**Hand-over note: engine carrier for an assembly hall**

I have visited an integrator that fits out engine assembly halls. They need a driverless jacking robot with its own engine pallet. It fetches an engine, matches its height to the station and rolls the pallet across, so that no engine waits for a forklift. They want 40 a year, in small lots.

- **Load:** one engine of 420 kg, its centre of mass up to 250 mm above its supports. It stands on four faces, two of them 76 mm above the others. Each lower face has a 10 mm dowel hole; the holes are 173.6 mm apart.
- **Stations:** roller tables 615 to 655 mm high, 610 mm between guides that rise 30 mm above the rollers, met end on. A fork at each station, 8 mm thick with a 22 mm slot, holds the pallet 97 mm above the rollers. A hand-over may take 20 s.
- **Travel:** 0.5 m/s laden and 0.9 m/s empty, on level, dry concrete. It must turn round in a 1,500 mm aisle.
- **Floor limit:** 1,000 kg, engine included.
- **Power:** an 8-hour shift. Their 48 V, 50 A chargers press two shoes, 40 N each, against the vehicle's right side, 227 and 265 mm above the floor.
- **Failures:** the pallet stays aboard in any stop or power cut. Two people can clear a dead vehicle from the aisle.
- **Surroundings:** people walk the same aisles, so ISO 3691-4 applies. Engines drip oil and coolant.
- **Cost:** €40,000 to build, pallet included.

We can use our own welding, machining, sheet-metal and assembly shops. Outside we have foundries, plastic moulders, gear cutters, extruders, spring makers, coaters, board assemblers and the usual drive and automation dealers.

**Design reasoning**

## Half a tonne, and where it sits

I allow 80 kg for the pallet, so the deck carries 500 kg, or 4,905 N. The robot itself is estimated at 300 kg, which makes 800 kg laden.

The worst moment is not travel but hand-over, when the pallet's centre passes over the front roller, 381 mm ahead of the middle. That case sizes the lift, the rollers and the wheelbase.

## Grip without carrying the load

Turning in a 1,500 mm aisle calls for two driven wheels on the middle axis and castors at the corners. A steered wheel at one end would swing the body outside its own circle. The bumper measures 920 x 1010 mm with 80 mm corners and sweeps 1,300 mm.

Wheels fixed rigidly between castors would hang free over a hollow in the floor, so each sits on two springs with ±10 mm of travel. Four springs at 11.3 N/mm, pressed 34 mm, give 1,537 N. With the drives' own weight the wheels press with about 1,880 N, whatever the load.

Accelerating 800 kg at 0.5 m/s² takes 400 N, a friction of 0.21. Ramps of 1 m/s² at much the same friction would need about 3,800 N. The empty robot weighs only 2,943 N, so it would leave its castors. I accept gentle ramps and 0.6 m/s laden.

With 120 N of castor drag added, the tyres need a friction of 0.28 and each wheel 26 N m. The bought hub drive is rated 65 N m and held to 40 N m, so that it doesn't spin the tyre. At 3,000 rpm and 30:1 it runs at 1.05 m/s.

The castors stand 355 mm from the middle, and the end sills are only 20 mm wide to make room for them. With a castor trailing inward, the pallet tips the robot with 4,905 N x 51 mm = 250 N m. The castors' share of the empty weight holds it with 1,063 N x 330 mm = 351 N m, or 1.4 times. At 330 kg it would be 1.8 times.

## Meeting the station's height

The roller tops stand at 610 mm and rise 50 mm.

One central jack would be cheapest. But 4,905 N at 381 mm is 1,870 N m, and four guide rods with bushes 186 mm apart would see 2.5 kN at each bush, which is rated 1.4 kN. Two jacks, 381 mm apart along the middle, take that moment themselves: the front one carries at most about 8.1 kN of its 10 kN. The guides are left with sideways imbalance. A load 57 mm off centre gives 280 N m, or about 380 N a bush.

One 400 W servo turns both jacks through a shaft, so they can't get out of step. Deck and load weigh about 6 kN. At 0.25 mm of lift per motor turn and an assumed 20% efficiency, that needs 1.2 N m of the motor's 1.27 N m. That is too close for a guess: the jacks' maker must give their torque, and a stronger motor go in if they need more. The jacks lock themselves, so a power cut drops nothing.

Each jack pushes a 40 x 50 mm aluminium bar that spans the deck. Beside its screw holes the bar sees about 109 MPa, under half the 240 MPa at which 6061-T6 yields. The holes' edges see over twice as much at every hand-over, so their fatigue life has to be worked out before release.

## Rolling the pallet across

Six motorised rollers would need six motors and six drives. The cost aim settles it: one 200 W drum motor turns six plain rollers through chains in the right beam. Its 15 N m gives 500 N at the rollers' 30 mm radius, against roughly 150 N of rolling drag, at 0.2 m/s.

With the whole load on one roller and 57 mm off centre, one 6904 bearing takes 2.8 kN of its 3.7 kN static rating, and the 60 x 3 mm tube sees about 70 MPa. The bearings lie close to the beams' walls, so the fixed axle hardly bends.

## Keeping it aboard

Friction alone won't hold a pallet on rollers. A 20 mm spring-loaded pin rises 12 mm into the pallet's base. It is rated 3 kN, which is 500 kg at 0.6 g. A motor only draws the pin down, so it can never force it up against a pallet, and it stays locked without power.

A 6 mm steel gate closes the front end as a second barrier, rated 2 kN. It drops 40 mm under its own weight. The crank can only lift it, so no motor presses it down on a hand.

Pin and gate don't keep the pallet from tipping, which it would do at about 0.43 g, before the pin's 0.6 g. Four steel keepers, milled from bar and screwed to the beams' covers, therefore reach 5.5 mm over its corner plates. The 3 mm of air under them lets the pallet pass a step of 2.5 mm between station and deck. At 0.6 g the pallet's rear lifts with 0.17 x 4,905 N x 520 mm = 434 N m. The rear keepers, 536 mm behind the foremost roller under the pallet, take about 400 N each, and the 2 mm cover beside their screws sees about 115 MPa, where DC01 may yield at 140.

## Standing the engine on four points

Four 36 mm posts, two 174 and two 250 mm long, put the pads 76 mm apart in height. The two lower arms carry a round and a diamond pin, so that small errors in the hole spacing don't jam the engine. Full 10 mm pins would stick in its 10 mm holes, so their noses measure 9.9 mm, and the spacing may err by 0.2 mm. Acetal pads spare its machined faces. A peg offers the station's fork a 20 mm neck, 97 mm above the rollers.

The fixture plate lifts off two tapered locating pins, so another engine needs only another plate with its own posts.

## Current, cables and stopping

The battery holds 48 V x 50 Ah = 2.4 kWh. Two copper bars on the right door meet the charger, and contactors keep them dead until docking. Two flexing cables reach the deck through a tube that passes freely through the top cover, with a loop of 60 mm radius for the stroke.

A safety lidar watches the way at each end, and a safe speed monitor chooses how far ahead it must see. From 0.6 m/s it needs 0.36 m to brake and 0.12 m to react; the field reaches 0.7 m. The bumper and two stop buttons cut the drives' torque.

## Forty a year in sheet, tube and bar

Forty a year won't pay for casting or press tools. The frame is sawn tube and laser-cut plate, mostly 8 mm thick, the skins are 2 mm steel sheet, and most round pieces are turned from bar. Plastic pads and insulators are milled or laser-cut.

Welding distorts the frame, so the seats for jacks, guide bushes and spring posts are machined afterwards. Wheels, jacks, bearings, motors and controls are bought.

## Building it and getting back in

The welded frame takes castors, sprung drives, the electrical units on its floor, jacks and guide rods first, then the trays, skins and cover. The deck is built on a bench, bolted to four rods and two jack heads, and plugged in. The keepers are screwed on last, over the pallet.

The wheel units drop out from below and the battery slides out through the right door. A roller lifts out once the guide strips, covers, chains and two screws are off. The drum comes out only after the two rollers above it.

With no supply, four screws behind the doors lift the braked wheels 10 mm. The robot then rolls on its castors.

## Check against the brief

The model still lacks the engine's clamp, the bellows under the deck, wipers round the guide rods and the cable tube, and a stronger pin and keepers or a deeper bumper. All are needed before release.

- **Engine of 420 kg:** not yet shown. Jacks and rollers carry it by calculation, but the lift motor's torque and the jack bars' fatigue life are open; the 80 kg for the pallet is still to be weighed.
- **Engine's supports:** met, with 76 mm between pad heights and pins 173.6 mm apart, which enter the 10 mm holes with 0.1 mm of play.
- **Station height and width:** met, 610 to 660 mm, and 607 mm over the pallet's guide rollers. Its buffers measure 610 mm across, but pass 15 mm above the guides.
- **Station's fork:** met, a 10 mm high neck centred at 97 mm.
- **Hand-over:** about 12 s by calculation (5 s lift, 1 s unlocking, 6.4 s rolling, the last 170 mm at 0.05 m/s); to be tested.
- **Speed:** met, 0.6 m/s laden and 1.05 m/s empty.
- **Aisle:** the body fits, as it sweeps 1,300 mm. Halfway round it faces a wall 245 mm away, inside the shortest travel field of 0.35 m, so there it must creep below 0.05 m/s on the docking field; to be tested.
- **Floor limit:** met at 800 kg. The pieces may add up to some 55 kg more, which still fits.
- **Shift:** about 250 W for 8 h is 2.0 kWh of 2.4; to be tested. Worn to 80%, the battery holds 1.9 kWh and must recharge during the shift.
- **Charger:** met, bars centred at 227 and 265 mm; the shoes' 80 N ask a friction of only 0.04.
- **Pallet aboard:** met for the robot's own stops. Its brakes give at most 780 N, or 0.1 g. With the engine's centre 250 mm above the upper pads, the pallet alone would tip at about 0.43 g; the keepers hold it down up to the pin's rating of 0.6 g, and a harder collision remains a risk. Stopping from 0.6 m/s within the bumper's 24 mm of rubber gives at least 0.76 g, so pin and keepers must be strengthened or the bumper deepened. The engine's own hold is missed, as it only stands on its pads. Before release the fixture needs a clamp, and as the brief doesn't say where this engine may be gripped, the clamp's place and force have to be worked out from the engine's drawing. The whole robot would still start to tip at about 0.29 g, as the sprung wheels push up at its middle and I estimate the common centre 810 mm up and 310 mm behind the front castors' contact. But a dead stop from 0.6 m/s can lift that centre only 0.6² / (2 x 9.81) = 18 mm, the springs add 2 mm, and a fall takes 57 mm. During a hand-over, with pin and gate down, only the drum's brake holds the pallet, so its torque must be checked for a stop from 0.2 m/s.
- **Dead vehicle:** about 160 N to push at 2% drag; to be tested with two people.
- **ISO 3691-4:** missed as long as the slot under the deck is open; the rest is to be assessed. The lidars don't see the flanks, so turns on the spot are held to 0.15 m/s at the corners, with a warning sound. The 45 mm slot under the deck is open, so the lift moves only at stations. People work there too, and a descending deck closes the slot from 95 mm onto a hand or forearm, so before release a bellows must cover it all round, clear of the gate and with gaps at its foot, so that oil and coolant still run off the cover. Its folds, which must pack into 45 mm, and its line behind the gate's rails have to be worked out.
- **Drips:** hood, wipers and cover are in place, but gaps of 1.5 mm round the guide rods and 2 mm round the cable tube stay open and need wipers like the jacks'; to be tested.
- **Cost:** not costed, so the €40,000 isn't shown until quotes and shop hours are added up. One drum motor, one lift motor and the absence of tooling serve it.

design.py (build123d, millimetres) builds the pieces and their assembly, and ends with product, the parts list, where each made piece names the folder of its shop programs. Its other words: bodies: what moves as one, the first standing still; joins: how the copies of a body hold; joints: a tree, each at 0 in the pose drawn; stops: copies that meet at the end of a range; couples: gears, screws, belts and cables; followers: pushed along until they touch; rolls: how it runs on the floor; springs: their two ends; cables: drawn only; order: each copy with the way it comes from, and how far; show: about six seconds of the product at work; along: threaded on before the wire is fixed; carries: the load of its use; yearly: how many are made in a year; spec: the ratings, loads, sizes and flows of such a product; drives: what moves each axis; tools: tool points with their payload. Part 1 of 6:

FILE: design.py
"""Jacking mobile robot with a roller deck and a four-post engine pallet."""
import math
from functools import cache

from build123d import *


UP, DOWN, RIGHT, LEFT, REAR, FRONT = (0, 0, 1), (0, 0, -1), (1, 0, 0), (-1, 0, 0), (0, 1, 0), (0, -1, 0)
CUT = Mode.SUBTRACT
PITCH = {3: 0.5, 4: 0.7, 5: 0.8, 6: 1, 8: 1.25, 10: 1.5, 12: 1.75, 16: 2}  # ISO 261 coarse
CLEAR = {3: 3.4, 4: 4.5, 5: 5.5, 6: 6.6, 8: 9, 10: 11, 12: 13.5}  # ISO 273 medium
CORE = {3: 2.5, 4: 3.3, 5: 4.2, 6: 5, 8: 6.8, 10: 8.5, 12: 10.2, 16: 14}
CLINCH_HOLE = {4: 5.4, 5: 6.4}
RIVET_HOLE, RIVET_HEAD = 7, 0.6  # blind rivet nut M5 with a reduced head
WASHER = {5: 1, 8: 1.6, 10: 2, 12: 2.5}  # ISO 7089
SINK = 1.12  # ISO 10642: a head's radius over the thread's diameter
PANEL_HOLE = 22.3  # IEC 60947-5-1 buttons and lamps

# ---- chassis skin
BODY_X, BODY_Y, BODY_R = 425, 470, 45
BODY_BOTTOM, BODY_TOP = 65, 420
SKIN = 2
SKIN_TOP = BODY_TOP - SKIN
SEAM_X, SEAM_Y = BODY_X - BODY_R, BODY_Y - BODY_R
SEAM_GAP = 0.5
GROOVE_LOW, GROOVE_HIGH, GROOVE_DEEP = 175, 280, 30
TOP_FLANGE, FOOT_FLANGE = 32, 25
COVER_SIDE_X, COVER_SIDE_YS = 405, (-400, -208, 0, 208, 400)
COVER_END_Y, COVER_END_XS = 454, (-335, -120, 120, 335)
COVER_PLUG, PLUG_HOLE = (-311, -423), 6
FOOT_SIDE_X, FOOT_SIDE_YS = 411, (-370, -130, 130, 370)
FOOT_END_Y, FOOT_END_XS = 456, (-300, 0, 300)
LIGHT_X, LIGHT_Z, LIGHT_L, LIGHT_H = 194, 365, 308, 31
LENS_L, LENS_H, LENS_T, LENS_PROUD, LIGHT_STUDS = 350, 44, 8, 3, 332
LENS_POCKET = (304, 18, 5)
LIGHT_BOARD, LIGHT_BOARD_HOLE, BOARD_T = (346, 30), 4.3, 1.6
OPENING_X, OPENING_Z, OPENING = 268, 120, (112, 40, 15)
LIDAR_W, LIDAR_H, LIDAR_Y, NICHE_W, NICHE_TOP = 60, 78, 442, 64, 258  # the scan's axis stands ahead of the groove's back wall
LIDAR_PLATE_T, LIDAR_PLATE_W, LIDAR_SCREW = 3, 96, (40, 455)
LIDAR_FEET = [(-20, 18), (20, 18)]
DOOR_L, DOOR_H, DOOR_Z, DOOR_GAP, DOOR_LAP = 460, 280, 258, 1, 30
DOOR_SCREWS = [(y, z) for y in (-215, 0, 215) for z in (-125, 125)]
DOOR_FRAME_T = 3
CONTROLS_UP, CONTROLS_DEEP, VENTS_AT = 94, 30, (55, 0)  # on the left door, from its middle
CONTROL_YS = {"antenna": -160, "service": -100, "brake key": -40, "power key": 10, "charger": 70}
ISOLATOR_UP, ISOLATOR_SHAFT, HANDLE_DEEP, TOP_ANTENNA = 4, (6, 82), 20, (100, 345)
CHARGER_L, CHARGER_H, CHARGER_T, SHIM_T, CHARGER_DZ = 200, 88, 12, 3, -12
BAR_L, BAR_W, BAR_T, BAR_OFFSET, BAR_SUNK = 118, 20, 3, 19, 2.5
BAR_LEG, BAR_TERMINAL = 36, 28
TERMINAL_GUARD = (170, 100, 4)
BAR_SCREWS, CHARGER_SCREWS = (-45, -18, 9, 36), [(-45, 0), (45, 0)]
BUMPER_OUT, BUMPER_H, RAIL_T = 35, 28, 11
BUMPER_CREASE, BUMPER_JOINT, BUMPER_LINE = 13, 355, 1.5  # where the rubber's foot ends, where its loop is joined, and the size of both lines

# ---- welded frame
PLATE = 8
BASE_Z = BODY_BOTTOM - PLATE
TUBE, SILL_WALL, TUBE_WALL, TUBE_R = 40, 3, 2, 5
FRAME_X, FRAME_INNER_Y, FRAME_OUTER_Y = 396, 222, 400
SILL_L, END_SILL_W, END_SILL_Y = 796, 20, 431  # the end sills are narrow, so that the castors can stand far apart
BOSS_W, BOSS_YS, BOSS_THREAD = 30, (406, 466), (16, 30)  # for DIN 580 M16 eye bolts, screwed in through the low openings to lift or tow the robot
PAD_Z = BODY_BOTTOM + TUBE
PAD_TOP = PAD_Z + PLATE
RAIL_Z = SKIN_TOP - SKIN - RIVET_HEAD - TUBE / 2
POST_L = RAIL_Z - TUBE / 2 - PAD_TOP
FACED = 1  # taken off the seats of the lift and the suspension
SPINE_X, SPINE_T, SEAT_T, SEAT_TOP = 67, 6, 12 - FACED, 284
TRAY_Z, TRAY_T, TRAY_Y, TRAY_X, TRAY_LIP = 215, 3, 198, (100, 398), 22
TRAY_SCREWS = [(x, y) for x in (112, 358) for y in (-184, 184)]
ANGLE_T = 5
ANGLE_L = FRAME_X + TUBE / 2 - SPINE_X - SPINE_T / 2
GUIDE_PLATE_Z = 384

# ---- running gear
WHEEL_D, WHEEL_W, TRACK = 200, 60, 700
AXLE_Z = WHEEL_D / 2
GEARBOX_X, CARRIER_T, CARRIER_TOP, GEARBOX_PILOT, GEARBOX_PCD, RIM_PCD = 300, 12 - FACED, 84, 104, 122, 138
CARRIER_X = GEARBOX_X - CARRIER_T
GEARBOX_BACK, WHEEL_RATIO = 24, 30
SPRING_X, SPRING_Y, SPRING_TRAVEL = 340, 135, 10
BLOCK_W, BLOCK_H, BLOCK_NOSE, BUSH_D, BUSH_L = 50, 42, 24, 23, 20
SLEEVE_D, SLIDE_L = 31, 90  # the block's sleeve rises inside the spring and sets its bushes far apart
BLOCK_SCREWS = [(u, v) for u in (-14, 14) for v in (-11, 11)]
TOW_X, TOW_NOSE, TOW_THREAD, TOW_SCREW_L = 32, (42, 9), 20, 80  # from the post; run down 26, the screws lift the braked wheels 10 off the floor
POST_D, COLLAR_D, COLLAR_T, RING_T = 20, 34, 3, 3
POST_SEAT, POST_SEAT_YS, POST_SPOT, POST_PILOT = (45, 15), (108, FRAME_INNER_Y + TUBE / 2), 38, 16  # a flat bar from the wheel's well to under the sill
POST_FLATS = (8, 141, 146)  # across, from, to
BLOCK_Z = BODY_BOTTOM + COLLAR_T + RING_T + SPRING_TRAVEL
SPRING_WIRE, SPRING_D, SPRING_COILS, SPRING_FITTED, SPRING_FREE = 4.5, 42, 7, 62, 96  # 11.3 N/mm: the four carry half of the empty robot
CAP_Z, CAP_T = BLOCK_Z + BLOCK_H + SPRING_FITTED, 4
POST_SHOULDER, POST_RELIEF = CAP_Z - BODY_BOTTOM, 3  # the nut draws the cap down onto the shoulder, which sets the spring's length and the upper stop
CASTOR_X, CASTOR_Y = 320, 355
CASTOR_D, CASTOR_W, CASTOR_TRAIL, CASTOR_WELL, CASTOR_T = 75, 30, 25, 156, 8
CASTOR_SCREWS = [(x, y) for x in (-45, 45) for y in (-30, 30)]  # a driver passes beside the wheels
DRIVE_MOTOR = dict(flange=80, length=165, pilot=70, circle=90, screw=6, shaft=19, out=35)
ENCODER_D, ENCODER_L, ENCODER_SOCKET = 58, 25, 36
LIFT_MOTOR = dict(flange=60, length=130, pilot=50, circle=70, screw=5, shaft=14, out=30)

# ---- lift
ROD_X, ROD_Y, ROD_D = 212, 335, 20
STROKE = 50
GUIDE_D, GUIDE_L, GUIDE_FLANGE, GUIDE_PCD, GUIDE_SEAT, STOP_COLLAR_H = 32, 45, 8, 43, 56, 14
GUIDE_Z = GUIDE_PLATE_Z + PLATE - FACED
ROD_FLATS = (17, 3, 13)  # across, and from and to under the rod's head
JACK_Y, JACK_H, JACK_HALF, JACK_LEAD, JACK_RATIO = 190.5, 74, 42, 4, 16
JACK_SCREWS = [(x, y) for x in (-31, 47) for y in (-31, 31)]
WORM_X, WORM_Z, WORM_HALF, SHAFT_D = 32, 37, 75, 14
COUPLING_D, COUPLING_HUB, SHAFT_GAP, JAW_L, SPIDER_W = 40, 25, 16, 14, 12  # jaw coupling size 19; the shafts end where the jaws begin
KEY_W, KEY_L, KEY_SUNK, KEY_FROM_END = 5, 16, 3, 12  # DIN 6885 A
LIFT_SHAFT_L = 2 * (JACK_Y - WORM_HALF - SHAFT_GAP)
LIFT_MOTOR_Y = JACK_Y + WORM_HALF + SHAFT_GAP + LIFT_MOTOR["out"]
COLLAR_GROOVE, ROD_GUARD = (18, 6.5), (40, 5, 105)
GUIDE_CLIP_GROOVE, GUIDE_CLIP_DEEP = (33.7, 1.3), 5  # DIN 472 32 x 1.2, over the lower bush
LIMIT_ZS, LIMIT_FACE = (-68.5, -21.5), 11  # they switch 1.5 before each end of the stroke
LOOM, LOOM_HOLE, LOOM_TUBE, GROMMET_HOLE = (-88, 120), 25, (28, 2, 105), 40
JACK_WIPER = (20.2, 40)
JOURNAL_D, JOURNAL_L, JACK_PIN, JACK_PIN_UP = 15, 20, (5, 28), 8  # the spindle's plain end, and its ISO 8752 pin from the head's underside
JACK_FLANGE, JACK_HUB, JACK_HEAD_H, JACK_HEAD_SCREWS = (64, 12), 30, 28, [(-24, 0), (24, 0)]

# ---- deck
DECK_X, DECK_Y, DECK_BOTTOM, DECK_TOP, BEAM_W = 400, 475, 465, 640, 90
BEAM_T = 3
BEAM_OUT, BEAM_IN, BEAM_H = DECK_X - SKIN, DECK_X - BEAM_W + SKIN, DECK_TOP - SKIN - DECK_BOTTOM
BEAM_MID, WALL_H = DECK_X - BEAM_W / 2, BEAM_H - SKIN
LIP_OUT, LIP_IN, LIP_SCREW_Z, LIP_SCREW_YS = 21, 26, 629, [152 * k for k in range(-3, 4)]
STRIP_T, STRIP_H, STRIP_Z, STRIP_ENDS, STRIP_SCREW_YS = 5, 21, 624, (-470, 420), [-392 + 190 * k for k in range(5)]
CHAIN_PITCH, CHAIN_ROLLER, TEETH, TOOTH_W, TOOTH_OD = 12.7, 8.51, 14, 7.2, 61.8  # ISO 606 08B-1
CHAIN_R = CHAIN_PITCH / 2 / math.sin(math.pi / TEETH)
ROLLER_LINKS, DRUM_LINKS, ROLLER_HALF, ROW_PITCH = 10, 7, 386, 20
CHAIN_ROWS = [ROLLER_HALF - TOOTH_W / 2 - k * ROW_PITCH for k in (1, 0)]
ROLLER_PITCH = ROLLER_LINKS * CHAIN_PITCH
ROLLER_D, ROLLER_Z, ROLLER_YS = 60, 580, [ROLLER_PITCH * k for k in range(-3, 3)]
DRUM_SLANT = math.degrees(math.acos(ROLLER_LINKS / 2 / DRUM_LINKS))
DRUM_D, DRUM_Y, DRUM_Z = 76, -ROLLER_PITCH / 2, ROLLER_Z - DRUM_LINKS * CHAIN_PITCH * math.sin(math.radians(DRUM_SLANT))
ROLLER_WALL, HUB_SEAT, HUB_DEEP, HUB_FLANGE, HUB_PRESS, SPROCKET_L, DRUM_HALF = 3, 55, 25, 4, 0.08, 65, 318
HUB_L = HUB_DEEP + HUB_FLANGE
TUBE_HALF, TUBE_MID = ROLLER_HALF + HUB_DEEP - (SPROCKET_L + HUB_L) / 2, (HUB_L - SPROCKET_L) / 2
BEARING_BORE, BEARING_D, BEARING_W, CLIP_T, CLIP_GROOVE = 20, 37, 9, 1.2, (19, 1.3)  # 6904 and DIN 471
BEARING_SEAT = BEARING_D - 0.02  # N7, as the outer ring turns
AXLE_HALF, BEARING_X, CLIP_X = BEAM_OUT - BEAM_T, ROLLER_HALF - BEARING_W, ROLLER_HALF + 0.3  # the bearings lie next to the walls, so that the axle hardly bends
ROLLER_SLOT, DRUM_BAY_Z, GUARD_END, GUARD_TONGUE_Z = ROLLER_D + 4, 556, 44, 536  # rollers and drum drop in from above; the cover's lip closes their slots
ROLLER_RAIL, RAIL_NOTCH, RAIL_EAR = (-24, -12, 6), 20.4, 19  # from the axles' height: foot, back and ears
DRUM_FLATS, TORQUE_PLATE = (14, 7), (40, 6)
DECK_PLATE_T, CROSS_W, CROSS_H = 10, 40, 45
CROSS_Z = DECK_BOTTOM + DECK_PLATE_T
CROSS_TOP = CROSS_Z + CROSS_H
CROSS_SCREWS = [(-12, 511), (12, 511), (0, 498)]
JACK_BAR_H, JACK_BAR_HALF = 50, AXLE_HALF - 11
JACK_BAR_TOP = CROSS_Z + JACK_BAR_H
WALL_BRACKET_L, JACK_BAR_SCREWS = 50, [(24, -10), (24, 10)]  # from the beam's outer wall
DECK_SCREW_X, STOP_X, STOP_SCREWS, STOP_TOP, STOP_BUFFER = 60, 150, (-10, 10), 626, (20, 15)
BEAM_CABLE_HOLES, BEAM_FLOOR_HOLES, CABLE_HOLE = [(y, 500) for y in (-420, 60, 100, 140, 400)], {1: 420, -1: -385}, 11  # too small for a finger
ESTOPS, DOMES, START = [(-BEAM_MID, -362), (BEAM_MID, 435)], [(BEAM_MID, -430), (-BEAM_MID, 410)], (-BEAM_MID + 5, -185)
REAR_FLANGE, REAR_R, REAR_TAB, REAR_SCREWS = 45, 9, (490, 604, 40), [(450, 505), (450, 585)]
GATE_HALF, GATE_BOTTOM, GATE_TOP, GATE_T, GATE_DROP = 304, 485, 626, 6, 40  # lowered, it leaves 25 for fingers over the top cover (ISO 13854)
GATE_BACK = -DECK_Y + GATE_T
GATE_RAIL_X, GATE_RAIL_ZS, YOKE_Z, YOKE_SCREWS = 147, (505, 565), 522.5, [(x, z) for x in (-36, 36) for z in (-18.5, 18.5)]
YOKE, FLAG, KEEPER_D = (92, 54, 10), (66, 5), 6  # the flags' reach and half height
FOLLOWER_D, FOLLOWER_STUD, FOLLOWER_THREAD = 16, 16, 8  # KR16
CRANK_R, CRANK_W, CRANK_T, CRANK_BORE = GATE_DROP / 2, 22, 10, 8
CRANK_Z, CRANK_Y = YOKE_Z - CRANK_R, GATE_BACK + 12
GATE_RAIL, GATE_RAIL_ENDS, RAIL_SINK = (20, 17.5, 14.6), (486, 620), 8.5  # profile rail 20: width, height, waist
CARRIAGE_W, CARRIAGE_L, CARRIAGE_H, CARRIAGE_GAP, CARRIAGE_DEEP = 44, 92.2, 30, 4.6, 6
CARRIAGE_Z, CARRIAGE_SCREWS = 533, [(x, z) for x in (-16, 16) for z in (-25, 25)]  # 2 kN on the gate's edge asks 89 of each carriage's 350 N m
GATE_CARRIER, NUT_POCKET, NUT_POCKET_X, NUT_POCKET_DEEP = (175, 468, 568, 8), (64, 56, 6), 4, 2.5
GATE_CARRIER_BACK = GATE_BACK + CARRIAGE_H + GATE_CARRIER[3]
GATE_SPACERS = [(x, z) for x in (-110, 110) for z in (486, 509)]
SPACER_D, GATE_SPACER_L = 16, -ROD_Y - CROSS_W / 2 - GATE_CARRIER_BACK
GATE_MOTOR_SCREWS = [(x, z) for x in (-14, 28) for z in (-14, 14)]
GATE_SWITCHES = [(-57, YOKE_Z + 3), (-57, YOKE_Z - GATE_DROP - 3)]  # each sees the flag over the last 2 of the stroke
GATE_KEEPER = (57, YOKE_Z + FLAG[1] + 1 + KEEPER_D / 2)  # over the other flag, so that the gate can't be lifted out
GATE_PAD, GATE_PAD_GAP, GATE_PAD_Z = (60, 20, 25), 3, 615
GATE_PAD_X = GATE_RAIL_X - CARRIAGE_W / 2 - GATE_PAD_GAP - GATE_PAD[0] / 2  # the pads come down between the carriages
SENSOR_X, SENSOR_Y, SENSOR_TOP, SENSOR_FEET, SENSOR_ZS = -78, -312, 607, (-33, -17), (580, 599)
REAR_SENSOR_X, SENSOR_BRACKET_H = 45, 84

# ---- pallet lock on the front jack bar, measured from the bar's top
LOCK_X, LOCK_D, LOCK_PLAY, LOCK_STROKE, LOCK_HOLE, LOCK_VENT = -85, 20, 0.04, 16, 24, 6
LOCK_H, LOCK_BACK, LOCK_SCREWS = 79, -40, [(x, y) for x in (-13, 13) for y in (-13, 13)]
LOCK_TOP, LOCK_L, LOCK_LEAD_IN, LOCK_HOLLOW = 101, 83, 2, 13
LOCK_FOOT = LOCK_TOP - LOCK_L
LOCK_WIRE, LOCK_SPRING_D, LOCK_COILS, LOCK_FITTED, LOCK_FREE = 1.2, 12, 12, 40, 52  # 17 N with the pin up, 39 N with it down
LOCK_SEAT_DEEP = 12  # the spring stands in a pocket of the bar
LOCK_HOLLOW_DEEP = LOCK_FITTED - LOCK_SEAT_DEEP - LOCK_FOOT
LOCK_CRANK_Z, LOCK_CRANK_D, LOCK_CRANK_L, LOCK_BUSH, LOCK_SWEEP = 40, 28, 27.5, (32, 20, -11), (24, -1.5)  # the bush's seat and the dowel's room end at these x
LOCK_DOWEL, LOCK_DOWEL_DEEP, LOCK_SHAFT_DEEP, LOCK_SET_SCREW = (6, 20), 11, 14, 6
LOCK_DOWEL_HOLE = LOCK_DOWEL[0] - 0.03  # reamed undersize, for a press fit
LOCK_LEDGE = LOCK_CRANK_Z + (LOCK_STROKE - LOCK_DOWEL[0]) / 2
LOCK_NOTCH = (-2, LOCK_LEDGE, LOCK_LEDGE + LOCK_DOWEL[0] + LOCK_STROKE + 1)  # x, from, to; so high that the crank never forces the pin up against a pallet
LOCK_SWITCH_ZS = (40, 58)
LOCK_RECESS = (7, LOCK_SWITCH_ZS[0] + 2, LOCK_SWITCH_ZS[1] + LOCK_STROKE - 2)  # each switch sees the pin over the last 2 of its stroke
LOCK_FILLET = 0.5
LOCK_PLATE, LOCK_PLATE_SCREWS = (40, 66, 6), [(0, -25), (0, 25)]
PLANETARY_GEAR_MOTOR_D = 36  # gearbox diameter
PLANETARY_GEAR_MOTOR_MOTOR = 35.8  # motor diameter
PLANETARY_GEAR_MOTOR_GEAR = 39.5  # gearbox length, longer with each stage
PLANETARY_GEAR_MOTOR_CAN = 57  # motor length behind it
PLANETARY_GEAR_MOTOR_ENC = 0  # encoder's length behind the motor, without its plug; 0 without one
PLANETARY_GEAR_MOTOR_SHAFT = 8  # shaft diameter
PLANETARY_GEAR_MOTOR_FLAT = 7  # shaft thickness at the flat
PLANETARY_GEAR_MOTOR_CUT = 15  # length of the flat
PLANETARY_GEAR_MOTOR_E = 20  # shaft length from the front face
PLANETARY_GEAR_MOTOR_BOSS = 22  # centring boss diameter
PLANETARY_GEAR_MOTOR_BH = 2.5  # centring boss height
PLANETARY_GEAR_MOTOR_PCD = 28  # bolt circle
PLANETARY_GEAR_MOTOR_N = 4  # tapped holes
PLANETARY_GEAR_MOTOR_MS = 3  # thread of the holes
PLANETARY_GEAR_MOTOR_DEEP = 7  # depth of the holes
LOCK_MOTOR_PILOT, LOCK_SHAFT_FLAT = (PLANETARY_GEAR_MOTOR_BOSS, PLANETARY_GEAR_MOTOR_BH), PLANETARY_GEAR_MOTOR_FLAT - PLANETARY_GEAR_MOTOR_SHAFT / 2

# ---- pallet, measured from the middle of its base plate's underside
PALLET_Y, PALLET_HALF, PALLET_T, WEAR_T = 10, 290, 20, 4
PALLET_Z = ROLLER_Z + ROLLER_D / 2 + WEAR_T
PALLET_NOTCH, PALLET_GROOVE, CORNER_NOTCH = (104, 30), (46, 6, 30, 10), 254
WEAR_X, WEAR, WEAR_SCREWS, WEAR_SUNK = 200, (100, 560), (-240, -80, 80, 240), 0.8  # at home the strips lie on five rollers
WEAR_RAMP, WEAR_SLANT = 2.5, 30
PALLET_WINDOW_X, PALLET_WINDOW = 114, (64, 244, 15)  # under the fixture plate, to save weight
TRACK_D, TRACK_PLAY, CORNER_T, CORNER_SCREWS = 44, 1.5, 10, [(232, 272), (272, 232)]
TRACK_AT = DECK_X - BEAM_W - STRIP_T - TRACK_PLAY - TRACK_D / 2
KEEPER, KEEPER_LIP, KEEPER_RAMP = (60, 34, 12), (16, 7), (10, 2)  # length, foot, height; the lip's reach and underside, 3 over the corner plates; its lead-in
KEEPER_YS, KEEPER_SCREWS = [PALLET_Y + s * (TRACK_AT - 10) for s in (-1, 1)], [(10, -20), (10, 20)]
BUFFER_X, BRACKET_W, BRACKET_H, BRACKET_FOOT, BRACKET_T = 185, 52, 52, 44, 5
BRACKET_SCREWS, BUFFER, BUFFER_Z, BUFFER_SCREWS = [(-13, 30), (13, 30)], (48, 28, 15, 9), 35, (-10, 10)
RISER, FIXTURE_T = (260, 40, 6), 20
FIXTURE_X, FIXTURE_YS, FIXTURE_CHAMFER = 198, (-240, 178), 10
FIXTURE_Z = PALLET_T + RISER[2]
FIXTURE_TOP = FIXTURE_Z + FIXTURE_T
FIXTURE_MID, WINDOW, LOCATOR_Y = -48, (135, 175), 160
FIXTURE_CAP_X, FIXTURE_BUTTON_X, LOCATOR_D, LOCATOR_SEAT, LOCATOR_FLANGE = 104, 46, 16, 25, (56, 8)
LOCATOR_SHANK, LOCATOR_PRESS, LOCATOR_HEAD = (12, 16), 0.03, (LOCATOR_D - 0.04, 32)  # r6 in H7
EYES = [(-102, -222, 75), (144, -210, 15), (99, 147, 15), (-170, 116, 80)]  # x, y and how far each is turned
COLUMN_D, COLUMN_PILOT, FOOT_D, FOOT_T, FOOT_PCD = 36, 20, 72, 10, 56
SHORT_POSTS, TALL_POSTS, SHORT_L, TALL_L = [(-162, -195), (-162, -22)], [(162, -110), (162, 138)], 174, 250
ARM_T, PAD_T, ARM_W, HEAD_W = 20, 20, 42, 48
ARM_DOWEL, ARM_DOWELS, ARM_DOWEL_DEEP = 6, [(0, -12.5), (0, 12.5)], 9
FOOT_DOWEL, FOOT_DOWEL_TURN = 6, 145  # clocks each post, on the screws' circle
LONG_ARM, SHORT_ARM, HEAD_ARM = (-21, 73), (-21, 59), (-43, 24)
LONG_PIN, SHORT_PIN, LONG_PAD_STEP, PAD_RECESS = 60, 46, (25, 8), (-5, 9, 6)  # the recess: x, diameter, depth
PIN_D, PIN_PRESS, PIN_SHANK, PIN_COLLAR, PIN_PROUD = 10, 0.04, 16, 14, 12  # the nose stands so far above the pads
PIN_NOSE = PIN_D - 0.1  # play in the engine's 10 mm holes
PIN_DIAMOND, DIAMOND_COLLAR_H = (7.5, 4), 5  # half diagonals of the second pin's relief; its collar is low, so that the wheel that grinds the lands bears on a full round
LONG_PAD_SCREWS, SHORT_PAD_SCREWS, HEAD_PAD_SCREWS = [(15, -13), (15, 13)], [(22, -12), (22, 12)], [(-28, 0), (14, -12)]
PEG_AT, PEG_SCREWS, TAG_AT, TAG_SCREWS = (227, 45), [(0, -22), (0, 22)], (272, 35), [(0, -38), (0, 38)]

# ---- electrical units: where each stands and its fixing holes
CONTROLLER, CONTROLLER_FEET = (-80, -320), [(x, y) for x in (-80, 80) for y in (-40, 40)]
RADIO, SPEAKER, SMALL_FEET = (65, -320), (145, -320), [(0, -48), (0, 48)]
CHOPPER, PRECHARGE, MAIN_CONTACTOR, PLUS_CONTACTOR, MINUS_CONTACTOR = ((x, 320) for x in (-110, -40, 20, 80, 140))
READER_Z, READER_H, READER_SCREWS, READER_FEET = 100, 50, [(0, -15), (0, 15)], [(0, -66), (0, 66)]
BATTERY_X, BATTERY_Y, BATTERY_H, BATTERY_HANDLE, BATTERY_HANDLE_Z = (80, 390), 165, 150, (110, 45, 7), 102
STRAP_W, STRAP_TAB, FOAM_T, FOAM_SQUEEZED = 60, (100, 22), 3, 2
SERVO_X, SERVO_YS, SERVO_FEET = -180, (-110, -10, 90), [(-64, 0), (64, 0)]
DIN_X, DIN_L, DIN_H, DIN_SCREWS = -330, 350, 7.5, (-156, 156)
DIN_UNITS = {"Safety relay": (-152, 45, 100, 110), "Speed monitor": (-118, 22.5, 100, 110), "Control terminals": (-80, 50, 60, 45), "Converter": (-28, 40, 125, 113),
             "Breaker": (8, 17.5, 84, 70), "Power terminals": (45, 50, 80, 50), "Isolator": (100, 36, 84, 70), "Main fuse": (142, 36, 90, 70)}  # y, width, length, height
DECK_BOARD_AT, DECK_BOARD, DECK_BOARD_HOLES, STANDOFF_H = (-48, 42), (110, 80), [(x, y) for x in (-50, 50) for y in (-35, 35)], 8
DECK_BOARD_HOLE = 3.2
DECK_BOARD_PORTS = {"loom": (0, 2), "inputs": (25, 30), "gate motor": (30, -30), "rear stop": (42, 14), "front stop": (-42, 14), "start": (42, -8), "roller stop": (26, -14)}
ROLLER_DRIVE, DECK_INPUTS = (60, 50), (0, 260)
HOOD_X, HOOD_YS, HOOD_H, HOOD_SKIRTS, HOOD_FEET, HOOD_SPACER = 130, (-14, 150), 70, (55, 10), [(-58, 91), (104, 40), (104, 88)], (6, 10)

# ---- half sections of the turned pieces: (radius, height)
POST_FOOT = [(0, -35), (4.7, -35), (6, -33.7), (6, -16), (4.7, -16), (4.7, -13), (POST_PILOT / 2 - 0.5, -13), (POST_PILOT / 2 - 0.01, -12.5), (POST_PILOT / 2 - 0.01, -FACED), (COLLAR_D / 2, -FACED)]
POST_HEAD = [(0, POST_FLATS[2]), (4.7, POST_FLATS[2]), (4.7, POST_FLATS[1]), (6, 139.7), (6, POST_SHOULDER + POST_RELIEF), (4.7, POST_SHOULDER + POST_RELIEF), (4.7, POST_SHOULDER),
             (9, POST_SHOULDER), (POST_D / 2 - 0.02, POST_SHOULDER - 1), (POST_D / 2 - 0.02, COLLAR_T), (COLLAR_D / 2, COLLAR_T)]
SPIGOT_L = BLOCK_H + SPRING_FITTED - SLIDE_L - SPRING_TRAVEL
SPRING_CAP = [(10.25, -SPIGOT_L), (15.5, -SPIGOT_L), (16, 0.5 - SPIGOT_L), (16, 0), (22, 0), (22, CAP_T - 0.5), (21.5, CAP_T), (6.25, CAP_T), (6.25, 0), (10.25, 0)]
JACK_HEAD = [(JOURNAL_D / 2 + 0.5, 0), (JACK_HUB / 2 - 1, 0), (JACK_HUB / 2, 1), (JACK_HUB / 2, JACK_HEAD_H - JACK_FLANGE[1]), (JACK_FLANGE[0] / 2, JACK_HEAD_H - JACK_FLANGE[1]),
             (JACK_FLANGE[0] / 2, JACK_HEAD_H - 0.5), (JACK_FLANGE[0] / 2 - 0.5, JACK_HEAD_H), (0, JACK_HEAD_H), (0, JOURNAL_L), (JOURNAL_D / 2, JOURNAL_L), (JOURNAL_D / 2, 0.5)]
TUBE_END = [(r, TUBE_HALF - deep) for r, deep in ((ROLLER_D / 2 - ROLLER_WALL, HUB_DEEP + 1), (HUB_SEAT / 2, HUB_DEEP + 1), (HUB_SEAT / 2, 0.5), (HUB_SEAT / 2 + 0.5, 0), (ROLLER_D / 2, 0))]
HUB_BORE = 25
HUB_HOLLOW = [(HUB_BORE / 2, 14), (23, 14), (23, 0.5), (23.5, 0)]
BEARING_BED = [(BEARING_SEAT / 2 + 0.5, 0), (BEARING_SEAT / 2, 0.5), (BEARING_SEAT / 2, BEARING_W), (16, BEARING_W), (16, BEARING_W + 1), (HUB_BORE / 2, BEARING_W + 1)]  # radius, depth
HUB_OUTSIDE = [(HUB_SEAT / 2 - 0.5, 0), ((HUB_SEAT + HUB_PRESS) / 2, 1.5), ((HUB_SEAT + HUB_PRESS) / 2, HUB_DEEP), (ROLLER_D / 2, HUB_DEEP), (ROLLER_D / 2, HUB_L)]
SPROCKET_ROWS, SPROCKET_NECK = [x - ROLLER_HALF + SPROCKET_L for x in CHAIN_ROWS], 42
LOCATOR = [(LOCATOR_D / 2 + 1, -16), (LOCATOR_SEAT / 2 - 0.5, -16), (LOCATOR_SEAT / 2 + 0.02, -14.5), (LOCATOR_SEAT / 2 + 0.02, 0), (LOCATOR_FLANGE[0] / 2, 0),
           (LOCATOR_FLANGE[0] / 2, LOCATOR_FLANGE[1] - 1), (LOCATOR_FLANGE[0] / 2 - 1, LOCATOR_FLANGE[1]), (LOCATOR_D / 2, LOCATOR_FLANGE[1]), (LOCATOR_D / 2, -15)]
ENGINE_PIN = [(0, -PIN_SHANK), (PIN_D / 2 - 0.5, -PIN_SHANK), ((PIN_D + PIN_PRESS) / 2, 1.5 - PIN_SHANK), ((PIN_D + PIN_PRESS) / 2, 0), (PIN_COLLAR / 2, 0), (PIN_COLLAR / 2, PAD_T - 1),
              (PIN_NOSE / 2, PAD_T - 1), (PIN_NOSE / 2, PAD_T + PIN_PROUD - 5), (PIN_NOSE / 2 - 2, PAD_T + PIN_PROUD), (0, PAD_T + PIN_PROUD)]
DIAMOND_BLANK = [*ENGINE_PIN[:5], (PIN_COLLAR / 2, DIAMOND_COLLAR_H), (PIN_NOSE / 2, DIAMOND_COLLAR_H), *ENGINE_PIN[7:]]
PEG = [(0, 0), (28, 0), (28, 8), (15, 8), (15, 42), (12, 42), (12, 46), (15, 46), (15, 68), (10, 68), (10, 78), (15, 78), (15, 100), (0, 100)]
PEG_CAP_Z, PEG_SLANT = 90, 30  # its cap is cut on a slant, rising toward the right


# ---------------------------------------------------------------- shared features
def facing(point, way):
    """A place at the point whose z axis looks along the way."""
    return Plane(point, z_dir=way).location


def outline(corners):
    """A face through corners (u, v) or (u, v, radius)."""
    face = Face(Wire.make_polygon([(c[0], c[1], 0) for c in corners]))
    for u, v, radius in (c for c in corners if len(c) == 3):
        face = face.fillet_2d(radius, [min(face.vertices(), key=lambda p: math.hypot(p.X - u, p.Y - v))])
    return face


def folded(line, t, radius):
    """Section of a sheet bent at right angles; it lies to the left of the line."""
    ways = [(Vector(b) - Vector(a)).normalized() for a, b in zip(line, line[1:])]
    near, far = [], []
    for point, before, after in zip(line, [None, *ways], [*ways, None]):
        shift = sum((Vector(-w.Y, w.X) * t for w in (before, after) if w is not None), Vector())
        radii = [(), ()] if before is None or after is None else [(radius + t,), (radius,)][::1 if before.cross(after).Z > 0 else -1]
        near.append((*point, *radii[0]))
        far.append((point[0] + shift.X, point[1] + shift.Y, *radii[1]))
    return outline(near + far[::-1])


def block(xs, ys, zs, mode=Mode.ADD):
    with Locations((sum(xs) / 2, sum(ys) / 2, sum(zs) / 2)):
        Box(*(abs(b - a) for a, b in (xs, ys, zs)), mode=mode)


def boss(d, points, way, length, mode=Mode.ADD):
    with Locations(*[facing(p, way) for p in points]):
        Cylinder(d / 2, length, align=(Align.CENTER, Align.CENTER, Align.MIN), mode=mode)


def holes(d, points, way, depth):
    boss(d, points, way, depth, CUT)


def blind(d, points, way, depth, core=None, past=0.5):
    """Blind holes: d to the depth, the pilot drill a little further, and its point."""
    core = core or round(d - 0.3, 1)
    holes(d, points, way, depth)
    holes(core, points, way, depth + past)
    with Locations(*[facing(Vector(p) + Vector(way) * (depth + past), way) for p in points]):
        Cone(core / 2, 0, 0.3 * core, align=(Align.CENTER, Align.CENTER, Align.MIN), mode=CUT)


def tapped(d, points, way, depth):
    blind(d, points, way, depth, CORE[d], 2 * PITCH[d])


def countersunk(d, points, way, depth, sunk=0):
    """Clearance holes for ISO 10642 heads."""
    holes(CLEAR[d], points, way, depth)
    with Locations(*[facing(p, way) for p in points]):
        Cone(SINK * d + sunk, 0, SINK * d + sunk, align=(Align.CENTER, Align.CENTER, Align.MIN), mode=CUT)


def level(points, z, about=(0, 0)):
    return [(about[0] + p[0], about[1] + p[1], z) for p in points]


def circle_of(diameter, count, start=45):
    return [(diameter / 2 * math.cos(a), diameter / 2 * math.sin(a)) for a in (math.radians(start + 360 * k / count) for k in range(count))]


def quartered(x, y):
    return [(x, y), (-x, -y), (-x, y), (x, -y)]


def all_round(points):
    return [p for x, y in points for p in ((x, y), (-y, x), (-x, -y), (y, -x))]


def flats(across, zs):
    """Two flats for a spanner on a shaft along z; they look along x."""
    for s in (-1, 1):
        block((s * across / 2, s * 2 * across), (-2 * across, 2 * across), zs, CUT)


def turned(section):
    with BuildPart() as piece:
        with BuildSketch(Plane.XZ):
            add(outline(section))
        revolve(axis=Axis.Z)
    return piece.part


def make_ring(bore, outside, height):
    with BuildPart() as ring:
        with BuildSketch():
            Circle(outside / 2)
            Circle(bore / 2, mode=CUT)
        extrude(amount=height)
    return ring.part


# ---------------------------------------------------------------- frame
def square_tube(length, hole=None, at=(), wall=TUBE_WALL, wide=TUBE):
    """Along x, about its middle; the holes pass through the upper wall."""
    with BuildPart() as tube:
        with BuildSketch(Plane.YZ):
            RectangleRounded(wide, TUBE, TUBE_R)
            RectangleRounded(wide - 2 * wall, TUBE - 2 * wall, TUBE_R - wall, mode=CUT)
        extrude(amount=length / 2, both=True)
        if hole:
            holes(hole, level(at, TUBE / 2), DOWN, wall + 1)
    return tube.part


def make_sill():
    return square_tube(SILL_L, wall=SILL_WALL)


def make_end_sill():
    return square_tube(SILL_L, wall=SILL_WALL, wide=END_SILL_W)


def make_frame_post():
    return square_tube(POST_L, 5.5, [(0, 0)])  # vent


def make_cross_tube():
    return square_tube(2 * FRAME_X - TUBE, 5.5, [(0, 0)])  # vent


def make_top_rail():
    return square_tube(2 * FRAME_OUTER_Y + TUBE, RIVET_HOLE, [(y, FRAME_X - COVER_SIDE_X) for y in COVER_SIDE_YS])


CONTACTORS = (MAIN_CONTACTOR, PLUS_CONTACTOR, MINUS_CONTACTOR)
SKIN_FEET = [(s * FOOT_SIDE_X, y) for s in (1, -1) for y in FOOT_SIDE_YS] + [(x, s * FOOT_END_Y) for s in (1, -1) for x in FOOT_END_XS]
FLOOR_FEET = level(CONTROLLER_FEET, 0, CONTROLLER) + READER_FEET + [p for unit in (RADIO, SPEAKER, CHOPPER, PRECHARGE, *CONTACTORS) for p in level(SMALL_FEET, 0, unit)]
BUMPER_LEAD = (-150, -445)


def make_base_plate():
    with BuildPart() as plate:
        with BuildSketch():
            RectangleRounded(2 * BODY_X, 2 * BODY_Y, BODY_R)
            with Locations(*quartered(CASTOR_X, CASTOR_Y)):
                Circle(CASTOR_WELL / 2 - 1, mode=CUT)
            edge = POST_SEAT_YS[0]
            well = outline([(80, -56, 10), (280, -56, 6), (280, -edge, 10), (392, -edge, 10), (392, edge, 10), (280, edge, 10), (280, 56, 6), (80, 56, 10)])
            with PolarLocations(0, 2):
                add(well, mode=CUT)  # wheel and motor
            with Locations((-SPRING_X, 0), (SPRING_X, 0)):
                Rectangle(POST_SEAT[0] + 0.2, 2 * POST_SEAT_YS[1] + 0.2, mode=CUT)  # the posts' seats are let in
            Circle(35, mode=CUT)  # the code reader's view
            with Locations((BUMPER_LEAD[0], -385)):
                Circle(6, mode=CUT)
        extrude(amount=PLATE)
        holes(CLEAR[5], level(SKIN_FEET, 0), UP, PLATE)
        holes(5, level(FLOOR_FEET, 0), UP, PLATE)
    return plate.part


def make_post_seat():
    """About its spring post, the top on z = 0. The four seats are spot-faced and reamed in one set-up after welding, so that the posts stand parallel."""
    wide, thick = POST_SEAT
    with BuildPart() as seat:
        block((-wide / 2, wide / 2), [y - SPRING_Y for y in POST_SEAT_YS], (-thick, 0))
        holes(POST_SPOT, [(0, 0, 0)], DOWN, FACED)
        holes(POST_PILOT, [(0, 0, 0)], DOWN, thick)
        chamfer(seat.edges().filter_by(GeomType.CIRCLE).group_by(SortBy.RADIUS)[0].sort_by(Axis.Z)[-1], 0.5)
    return seat.part


def make_castor_pad():
    """About the castor's swivel; it also takes two posts, a lifting boss and the foot of a guide rod."""
    x0, x1 = ROD_X - ROD_GUARD[0] / 2 - 8 - CASTOR_X, FRAME_X + TUBE / 2 + 2 - CASTOR_X
    y0, y1, rod = FRAME_INNER_Y - TUBE / 2 + 6 - CASTOR_Y, END_SILL_Y + END_SILL_W / 2 - 6 - CASTOR_Y, ROD_Y - CASTOR_Y
    with BuildPart() as pad:
        with BuildSketch():
            add(outline([(x0 + 40, y0, 5), (x1 - 50, y0), (x1 - 44, y0 - 6), (x1, y0 - 6, 3), (x1, y1, 5), (x0 + 40, y1, 5), (x0, rod + 35, 10), (x0, rod - 45, 10)]))
            with Locations((OPENING_X - CASTOR_X, sum(BOSS_YS) / 2 - CASTOR_Y)):
                Rectangle(BOSS_W + 0.2, BOSS_YS[1] - BOSS_YS[0], mode=CUT)
        extrude(amount=PLATE / 2, both=True)
        holes(8, level(CASTOR_SCREWS, PLATE / 2), DOWN, PLATE)
    return pad.part


def make_lifting_boss():
    """Its outer end lies on z = 0."""
    with BuildPart() as bar:
        block((-BOSS_W / 2, BOSS_W / 2), (-BOSS_W / 2, BOSS_W / 2), (BOSS_YS[0] - BOSS_YS[1], 0))
        tapped(BOSS_THREAD[0], [(0, 0, 0)], DOWN, BOSS_THREAD[1])
    return bar.part


def make_rod_guard():
    """Holds the lower guide bush between a shoulder and a circlip. The rod's foot never leaves it, so no finger gets under the rod."""
    d, wall, high = ROD_GUARD
    with BuildPart() as guard:
        add(make_ring(d - 2 * wall, d, high))
        holes(GUIDE_D, [(0, 0, high)], DOWN, GUIDE_CLIP_DEEP + GUIDE_L)
        holes(GUIDE_CLIP_GROOVE[0], [(0, 0, high - GUIDE_CLIP_DEEP)], UP, GUIDE_CLIP_GROOVE[1])
        chamfer(guard.edges().group_by(Axis.Z)[-1].sort_by(SortBy.RADIUS)[0], 0.5)
    return guard.part


def guide_plate(hand):
    """About the guide rod."""
    x1, y1 = FRAME_X - TUBE / 2 - ROD_X, FRAME_OUTER_Y - TUBE / 2 - ROD_Y
    with BuildPart() as plate:
        with BuildSketch():
            add(outline([(-45, -38, 20), (40, -38, 20), (x1, -75), (x1, y1), (-45, y1)]))
        extrude(amount=PLATE)
        holes(GUIDE_SEAT, [(0, 0, PLATE)], DOWN, FACED)
        holes(GUIDE_D, [(0, 0, 0)], UP, PLATE)
        holes(5, level(circle_of(GUIDE_PCD, 4), 0), UP, PLATE)
        if hand < 0:
            mirror(about=Plane.YZ, mode=Mode.REPLACE)
    return plate.part


def make_guide_plate():
    return guide_plate(1)


def make_mirrored_guide_plate():
    return guide_plate(-1)


def make_spine_web():
    inner, outer, top = FRAME_INNER_Y - TUBE / 2, FRAME_INNER_Y + TUBE / 2, SEAT_TOP - SEAT_T - BODY_BOTTOM
    half = [(inner, 0), (inner, TUBE), (outer, TUBE), (outer, top), (135, top), (105, 170, 10)]
    with BuildPart() as web:
        with BuildSketch():
            add(outline(half + [(-c[0], *c[1:]) for c in half[::-1]]))
            with Locations((0, 82)):
                RectangleRounded(240, 114, 25, mode=CUT)
        extrude(amount=SPINE_T / 2, both=True)
    return web.part


def make_jack_seat():
    with BuildPart() as seat:
        with BuildSketch():
            RectangleRounded(2 * SPINE_X + 22, 100, 5)
            Circle(18, mode=CUT)
        extrude(amount=-SEAT_T)
        holes(8, level(JACK_SCREWS, 0), DOWN, SEAT_T)
    return seat.part


ANGLE = [(0, 0), (TUBE, 0), (TUBE, ANGLE_T), (ANGLE_T, ANGLE_T), (ANGLE_T, TUBE), (0, TUBE)]


def tray_angle(hand):
    """Along x from the spine; its corner lies on the x axis."""
    with BuildPart() as angle:
        with BuildSketch(Plane.YZ):
            add(outline(ANGLE))
        extrude(amount=ANGLE_L)
        for x, y in TRAY_SCREWS[1::2]:
            along, across = x - SPINE_X - SPINE_T / 2, FRAME_INNER_Y - TUBE / 2 - y
            holes(5, [(along, across, 0) if hand > 0 else (along, 0, across)], UP if hand > 0 else REAR, ANGLE_T)
    return angle.part


def make_tray_angle_left():
    return tray_angle(-1)


def make_tray_angle_right():
    return tray_angle(1)


TRAY_FEET = [(SERVO_X + dx, y + dy) for y in SERVO_YS for dx, dy in SERVO_FEET] + [(DIN_X, y) for y in DIN_SCREWS]


def make_battery_tray():
    """The battery slides in through the door, up to the lip."""
    inner = BATTERY_X[0] - TRAY_T - 1
    with BuildPart() as tray:
        with BuildSketch(Plane.XZ):
            add(folded([(inner, TRAY_LIP), (inner, 0), (TRAY_X[1], 0)], TRAY_T, TRAY_T))
        extrude(amount=TRAY_Y, both=True)
        holes(CLEAR[5], level(TRAY_SCREWS, 0), UP, TRAY_T)
    return tray.part


def make_electrical_tray():
    with BuildPart() as tray:
        with BuildSketch():
            with Locations((sum(TRAY_X) / 2, 0)):
                RectangleRounded(TRAY_X[1] - TRAY_X[0], 2 * TRAY_Y, 6)
        extrude(amount=TRAY_T)
        holes(CLEAR[5], level(TRAY_SCREWS, 0), UP, TRAY_T)
        holes(CLINCH_HOLE[5], [(-x, -y, 0) for x, y in TRAY_FEET], UP, TRAY_T)
    return tray.part


def hat(half, height, foot, width, hole, feet, crown=()):
    """A strap along y, standing on z = 0; half and height are its inside."""
    with BuildPart() as strap:
        with BuildSketch(Plane.YZ):
            add(folded([(-foot, 0), (-half, 0), (-half, height), (half, height), (half, 0), (foot, 0)], SKIN, SKIN))
        extrude(amount=width / 2, both=True)
        holes(hole, level(feet, 0), UP, SKIN)
        if crown:
            holes(CLEAR[4], level(crown, height), UP, SKIN)
    return strap.part


STRAP_H = BATTERY_H + FOAM_SQUEEZED

def make_battery_strap():
    """Its tab hangs over one end of the battery."""
    reach, top = BATTERY_X[1] + 0.5 - TRAY_SCREWS[-1][0] + SKIN, STRAP_H + SKIN
    with BuildPart() as strap:
        add(hat(BATTERY_Y + 1, STRAP_H, TRAY_Y, STRAP_W, CLEAR[5], [(0, y) for _, y in TRAY_SCREWS[:2]]))
        with BuildSketch(Plane.XZ):
            add(folded([(reach, top - STRAP_TAB[1]), (reach, top), (0, top)], SKIN, SKIN))
        extrude(amount=STRAP_TAB[0] / 2, both=True)
    return strap.part


def make_strap_pad():
    with BuildPart() as foam:
        with BuildSketch():
            RectangleRounded(STRAP_W - 20, 2 * BATTERY_Y - 30, 5)
        extrude(amount=FOAM_T)
    return foam.part


def make_reader_bracket():
    return hat(50, READER_Z + READER_H - BODY_BOTTOM, 78, 50, CLEAR[5], READER_FEET, READER_SCREWS)


# ---------------------------------------------------------------- skin
def make_side_panel():
    """The outer face lies on x = 0."""
    line = [(-FOOT_FLANGE, BODY_BOTTOM), (0, BODY_BOTTOM), (0, SKIN_TOP), (-TOP_FLANGE, SKIN_TOP)]
    with BuildPart() as panel:
        with BuildSketch(Plane.XZ):
            add(folded(line, SKIN, SKIN))
        extrude(amount=SEAM_Y, both=True)
        with BuildSketch(Plane.YZ):
            with Locations((0, DOOR_Z)):
                RectangleRounded(DOOR_L, DOOR_H, 3)
        extrude(amount=-SKIN, mode=CUT)
        holes(CLEAR[5], [(COVER_SIDE_X - BODY_X, y, SKIN_TOP) for y in COVER_SIDE_YS], DOWN, SKIN)
        holes(CLINCH_HOLE[5], [(FOOT_SIDE_X - BODY_X, y, BODY_BOTTOM) for y in FOOT_SIDE_YS], UP, SKIN)
    return panel.part


def make_door_frame():
    with BuildPart() as frame:
        with BuildSketch():
            RectangleRounded(DOOR_L + DOOR_LAP, DOOR_H + 26, 6)
            RectangleRounded(DOOR_L - 2 * DOOR_LAP + 4, DOOR_H - 2 * DOOR_LAP + 10, 10, mode=CUT)
        extrude(amount=DOOR_FRAME_T)
        holes(CLINCH_HOLE[5], level(DOOR_SCREWS, 0), UP, DOOR_FRAME_T)
    return frame.part


def corner_shell(height):
    with BuildPart() as shell:
        with BuildSketch():
            Circle(BODY_R)
            Circle(BODY_R - SKIN, mode=CUT)
            Rectangle(BODY_R, BODY_R, align=Align.MIN, mode=Mode.INTERSECT)
        extrude(amount=height)
    return shell.part


def make_upper_corner():
    return corner_shell(SKIN_TOP - GROOVE_HIGH)


def make_lower_corner():
    return corner_shell(GROOVE_LOW - BODY_BOTTOM)


def make_corner_cap():
    with BuildPart() as cap:
        with BuildSketch():
            Circle(BODY_R - SKIN)
            Rectangle(BODY_R, BODY_R, align=Align.MIN, mode=Mode.INTERSECT)
        extrude(amount=SKIN)
    return cap.part


GROOVE_SLANT = math.degrees(math.atan2(BODY_R - GROOVE_DEEP - SKIN, BODY_R))
GROOVE_WALL_L = 46


def make_groove_wall():
    with BuildPart() as wall:
        with BuildSketch():
            Rectangle(GROOVE_WALL_L, GROOVE_HIGH - GROOVE_LOW)
        extrude(amount=SKIN / 2, both=True)
    return wall.part


def make_end_panel():
    """The outer face lies on y = 0 and looks toward -y."""
    line = [(TOP_FLANGE, SKIN_TOP), (0, SKIN_TOP), (0, GROOVE_HIGH), (GROOVE_DEEP, GROOVE_HIGH), (GROOVE_DEEP, GROOVE_LOW),
            (0, GROOVE_LOW), (0, BODY_BOTTOM), (FOOT_FLANGE, BODY_BOTTOM)]
    with BuildPart() as panel:
        with BuildSketch(Plane.YZ):
            add(folded(line, SKIN, SKIN))
        extrude(amount=SEAM_X - SEAM_GAP, both=True)
        with BuildSketch(Plane.XZ):
            with Locations((-LIGHT_X, LIGHT_Z), (LIGHT_X, LIGHT_Z)):
                SlotOverall(LIGHT_L, LIGHT_H)
            with Locations((-OPENING_X, OPENING_Z), (OPENING_X, OPENING_Z)):
                RectangleRounded(*OPENING)
        extrude(amount=-SKIN, mode=CUT)
        block((-NICHE_W / 2, NICHE_W / 2), (GROOVE_DEEP - 8, GROOVE_DEEP + 5), (GROOVE_LOW - 5, NICHE_TOP), CUT)  # lidar niche
        holes(CLINCH_HOLE[5], [(x, BODY_Y - COVER_END_Y, SKIN_TOP) for x in COVER_END_XS], DOWN, SKIN)
        holes(CLINCH_HOLE[5], [(x, BODY_Y - FOOT_END_Y, BODY_BOTTOM) for x in FOOT_END_XS], UP, SKIN)
        holes(CLINCH_HOLE[4], [(s * LIDAR_SCREW[0], BODY_Y - LIDAR_SCREW[1], GROOVE_LOW) for s in (-1, 1)], DOWN, SKIN)
    return panel.part


COVER_SIDE_SCREWS = [(s * COVER_SIDE_X, y) for s in (1, -1) for y in COVER_SIDE_YS]
COVER_END_SCREWS = [(x, s * COVER_END_Y) for s in (1, -1) for x in COVER_END_XS]


def make_top_cover():
    with BuildPart() as cover:
        with BuildSketch():
            RectangleRounded(2 * BODY_X, 2 * BODY_Y, BODY_R)
        extrude(amount=SKIN)
        holes(ROD_D + 3, level(quartered(ROD_X, ROD_Y), 0), UP, SKIN)
        holes(ROD_D + 5, level([(0, -JACK_Y), (0, JACK_Y)], 0), UP, SKIN)
        holes(GROMMET_HOLE, level([LOOM], 0), UP, SKIN)
        holes(PANEL_HOLE, level([TOP_ANTENNA], 0), UP, SKIN)
        holes(PLUG_HOLE, level([COVER_PLUG], 0), UP, SKIN)
        holes(CLEAR[5], level(COVER_SIDE_SCREWS + COVER_END_SCREWS, 0), UP, SKIN)
    return cover.part


def make_jack_wiper():
    return make_ring(*JACK_WIPER, RING_T)  # keeps drips out of the chassis


BAR_SLOT_X = BAR_L / 2 - 2
BAR_SLOTS = [(BAR_SLOT_X, BAR_OFFSET), (-BAR_SLOT_X, -BAR_OFFSET)]
CONTROLS = {**{name: (-y, CONTROLS_UP) for name, y in CONTROL_YS.items()}, "isolator": (-DIN_UNITS["Isolator"][0], ISOLATOR_UP)}


def door(charging):
    with BuildPart() as sheet:
        with BuildSketch():
            RectangleRounded(DOOR_L - 2 * DOOR_GAP, DOOR_H - 2 * DOOR_GAP, 2)
            if charging:
                with Locations(*level(BAR_SLOTS, 0, (0, CHARGER_DZ))):
                    RectangleRounded(18, 32, 4, mode=CUT)
            else:
                with Locations(VENTS_AT), GridLocations(110, 16, 2, 8):
                    SlotOverall(80, 5, mode=CUT)  # vents
                with Locations(*CONTROLS.values()):
                    Circle(PANEL_HOLE / 2, mode=CUT)
        extrude(amount=SKIN)
        holes(CLEAR[5], level(DOOR_SCREWS, 0), UP, SKIN)
        if charging:
            holes(CLEAR[4], level(CHARGER_SCREWS, 0, (0, CHARGER_DZ)), UP, SKIN)
    return sheet.part


def make_battery_door():
    return door(True)


def make_electrical_door():
    return door(False)


BAR_POCKET, BAR_SLOT, CHARGER_GROOVE = (BAR_L + 7, BAR_W + 1, 3.5), (11, BAR_W + 1, 3.5), (3, 2)


def make_charging_block():
    with BuildPart() as insulator:
        with BuildSketch():
            RectangleRounded(CHARGER_L, CHARGER_H, 3)
            with Locations(*BAR_SLOTS):
                RectangleRounded(*BAR_SLOT, mode=CUT)
        extrude(amount=CHARGER_T)
        with BuildSketch(Plane.XY.offset(CHARGER_T)):
            with Locations((0, BAR_OFFSET), (0, -BAR_OFFSET)):
                RectangleRounded(*BAR_POCKET)
        extrude(amount=-BAR_SUNK, mode=CUT)
        block((-CHARGER_L, CHARGER_L), (-CHARGER_GROOVE[0] / 2, CHARGER_GROOVE[0] / 2), (CHARGER_T - CHARGER_GROOVE[1], CHARGER_T), CUT)  # creepage groove
        holes(3, [(s * x, s * BAR_OFFSET, 0) for s in (1, -1) for x in BAR_SCREWS], UP, CHARGER_T)
        holes(CLEAR[4], level(CHARGER_SCREWS, 0), UP, CHARGER_T)
        holes(8, level(CHARGER_SCREWS, CHARGER_T), DOWN, 5)
    return insulator.part


def make_charging_shim():
    with BuildPart() as shim:
        with BuildSketch():
            RectangleRounded(CHARGER_L, CHARGER_H, 3)
            with Locations(*BAR_SLOTS):
                RectangleRounded(*BAR_SLOT, mode=CUT)
        extrude(amount=SHIM_T)
        holes(CLEAR[4], level(CHARGER_SCREWS, 0), UP, SHIM_T)
    return shim.part


def make_charging_bar():
    """Its contact face lies on z = 0; the leg behind the door is the terminal."""
    with BuildPart() as bar:
        with BuildSketch(Plane.XZ):
            add(folded([(BAR_L / 2, -BAR_LEG), (BAR_L / 2, 0), (-BAR_L / 2, 0)], BAR_T, BAR_T))
        extrude(amount=BAR_W / 2, both=True)
        countersunk(3, [(x, 0, 0) for x in BAR_SCREWS], DOWN, BAR_T)
        holes(CLEAR[6], [(BAR_L / 2, 0, -BAR_TERMINAL)], LEFT, BAR_T)
    return bar.part


def make_terminal_guard():
    """Insulates the bars' legs from the battery and its tray."""
    long, high, t = TERMINAL_GUARD
    with BuildPart() as guard:
        with BuildSketch():
            RectangleRounded(long, high, 6)
        extrude(amount=t)
        countersunk(4, level(CHARGER_SCREWS, t), DOWN, t)
    return guard.part


LIGHT_HOLES = [(-LIGHT_STUDS / 2, 0), (LIGHT_STUDS / 2, 0)]


def make_light_lens():
    """z = 0 bears on the back of the panel; the lens looks toward +z."""
    with BuildPart() as lens:
        with BuildSketch():
            RectangleRounded(LENS_L, LENS_H, 5)
        extrude(amount=-LENS_T)
        with BuildSketch():
            SlotOverall(LIGHT_L - 1, LIGHT_H - 1)
        extrude(amount=LENS_PROUD)
        with BuildSketch(Plane.XY.offset(-LENS_T)):
            RectangleRounded(LENS_POCKET[0], LENS_POCKET[1], 6)
        extrude(amount=LENS_POCKET[2], mode=CUT)
        holes(6.5, level(LIGHT_HOLES, 0), DOWN, LENS_T)
    return lens.part


def bare_board(size, hole, at):
    with BuildPart() as board:
        with BuildSketch():
            Rectangle(*size)
        extrude(amount=BOARD_T)
        holes(hole, level(at, 0), UP, BOARD_T)
    return board.part


def make_light_board():
    return bare_board(LIGHT_BOARD, LIGHT_BOARD_HOLE, LIGHT_HOLES)


def make_deck_board():
    return bare_board(DECK_BOARD, DECK_BOARD_HOLE, DECK_BOARD_HOLES)


def make_lidar_plate():
    """About the lidar's axis."""
    front, step, neck = LIDAR_Y - BODY_Y, LIDAR_Y - BODY_Y + GROOVE_DEEP - 5, NICHE_W / 2 - 1
    half = [(LIDAR_PLATE_W / 2, front, 4), (LIDAR_PLATE_W / 2, step, 3), (neck, step), (neck, LIDAR_W / 2, 3)]
    with BuildPart() as plate:
        with BuildSketch():
            add(outline(half + [(-c[0], *c[1:]) for c in half[::-1]]))
        extrude(amount=LIDAR_PLATE_T)
        holes(CLEAR[4], level([(s * LIDAR_SCREW[0], LIDAR_Y - LIDAR_SCREW[1]) for s in (-1, 1)], 0), UP, LIDAR_PLATE_T)
        countersunk(4, level(LIDAR_FEET, 0), UP, LIDAR_PLATE_T)
    return plate.part


# ---------------------------------------------------------------- sprung drive and lift
CARRIER_HOLES = [(s * SPRING_Y + u, BLOCK_Z + BLOCK_H / 2 - AXLE_Z + v) for s in (-1, 1) for u, v in BLOCK_SCREWS]


GEARBOX_HOLES = circle_of(GEARBOX_PCD, 8, 0)
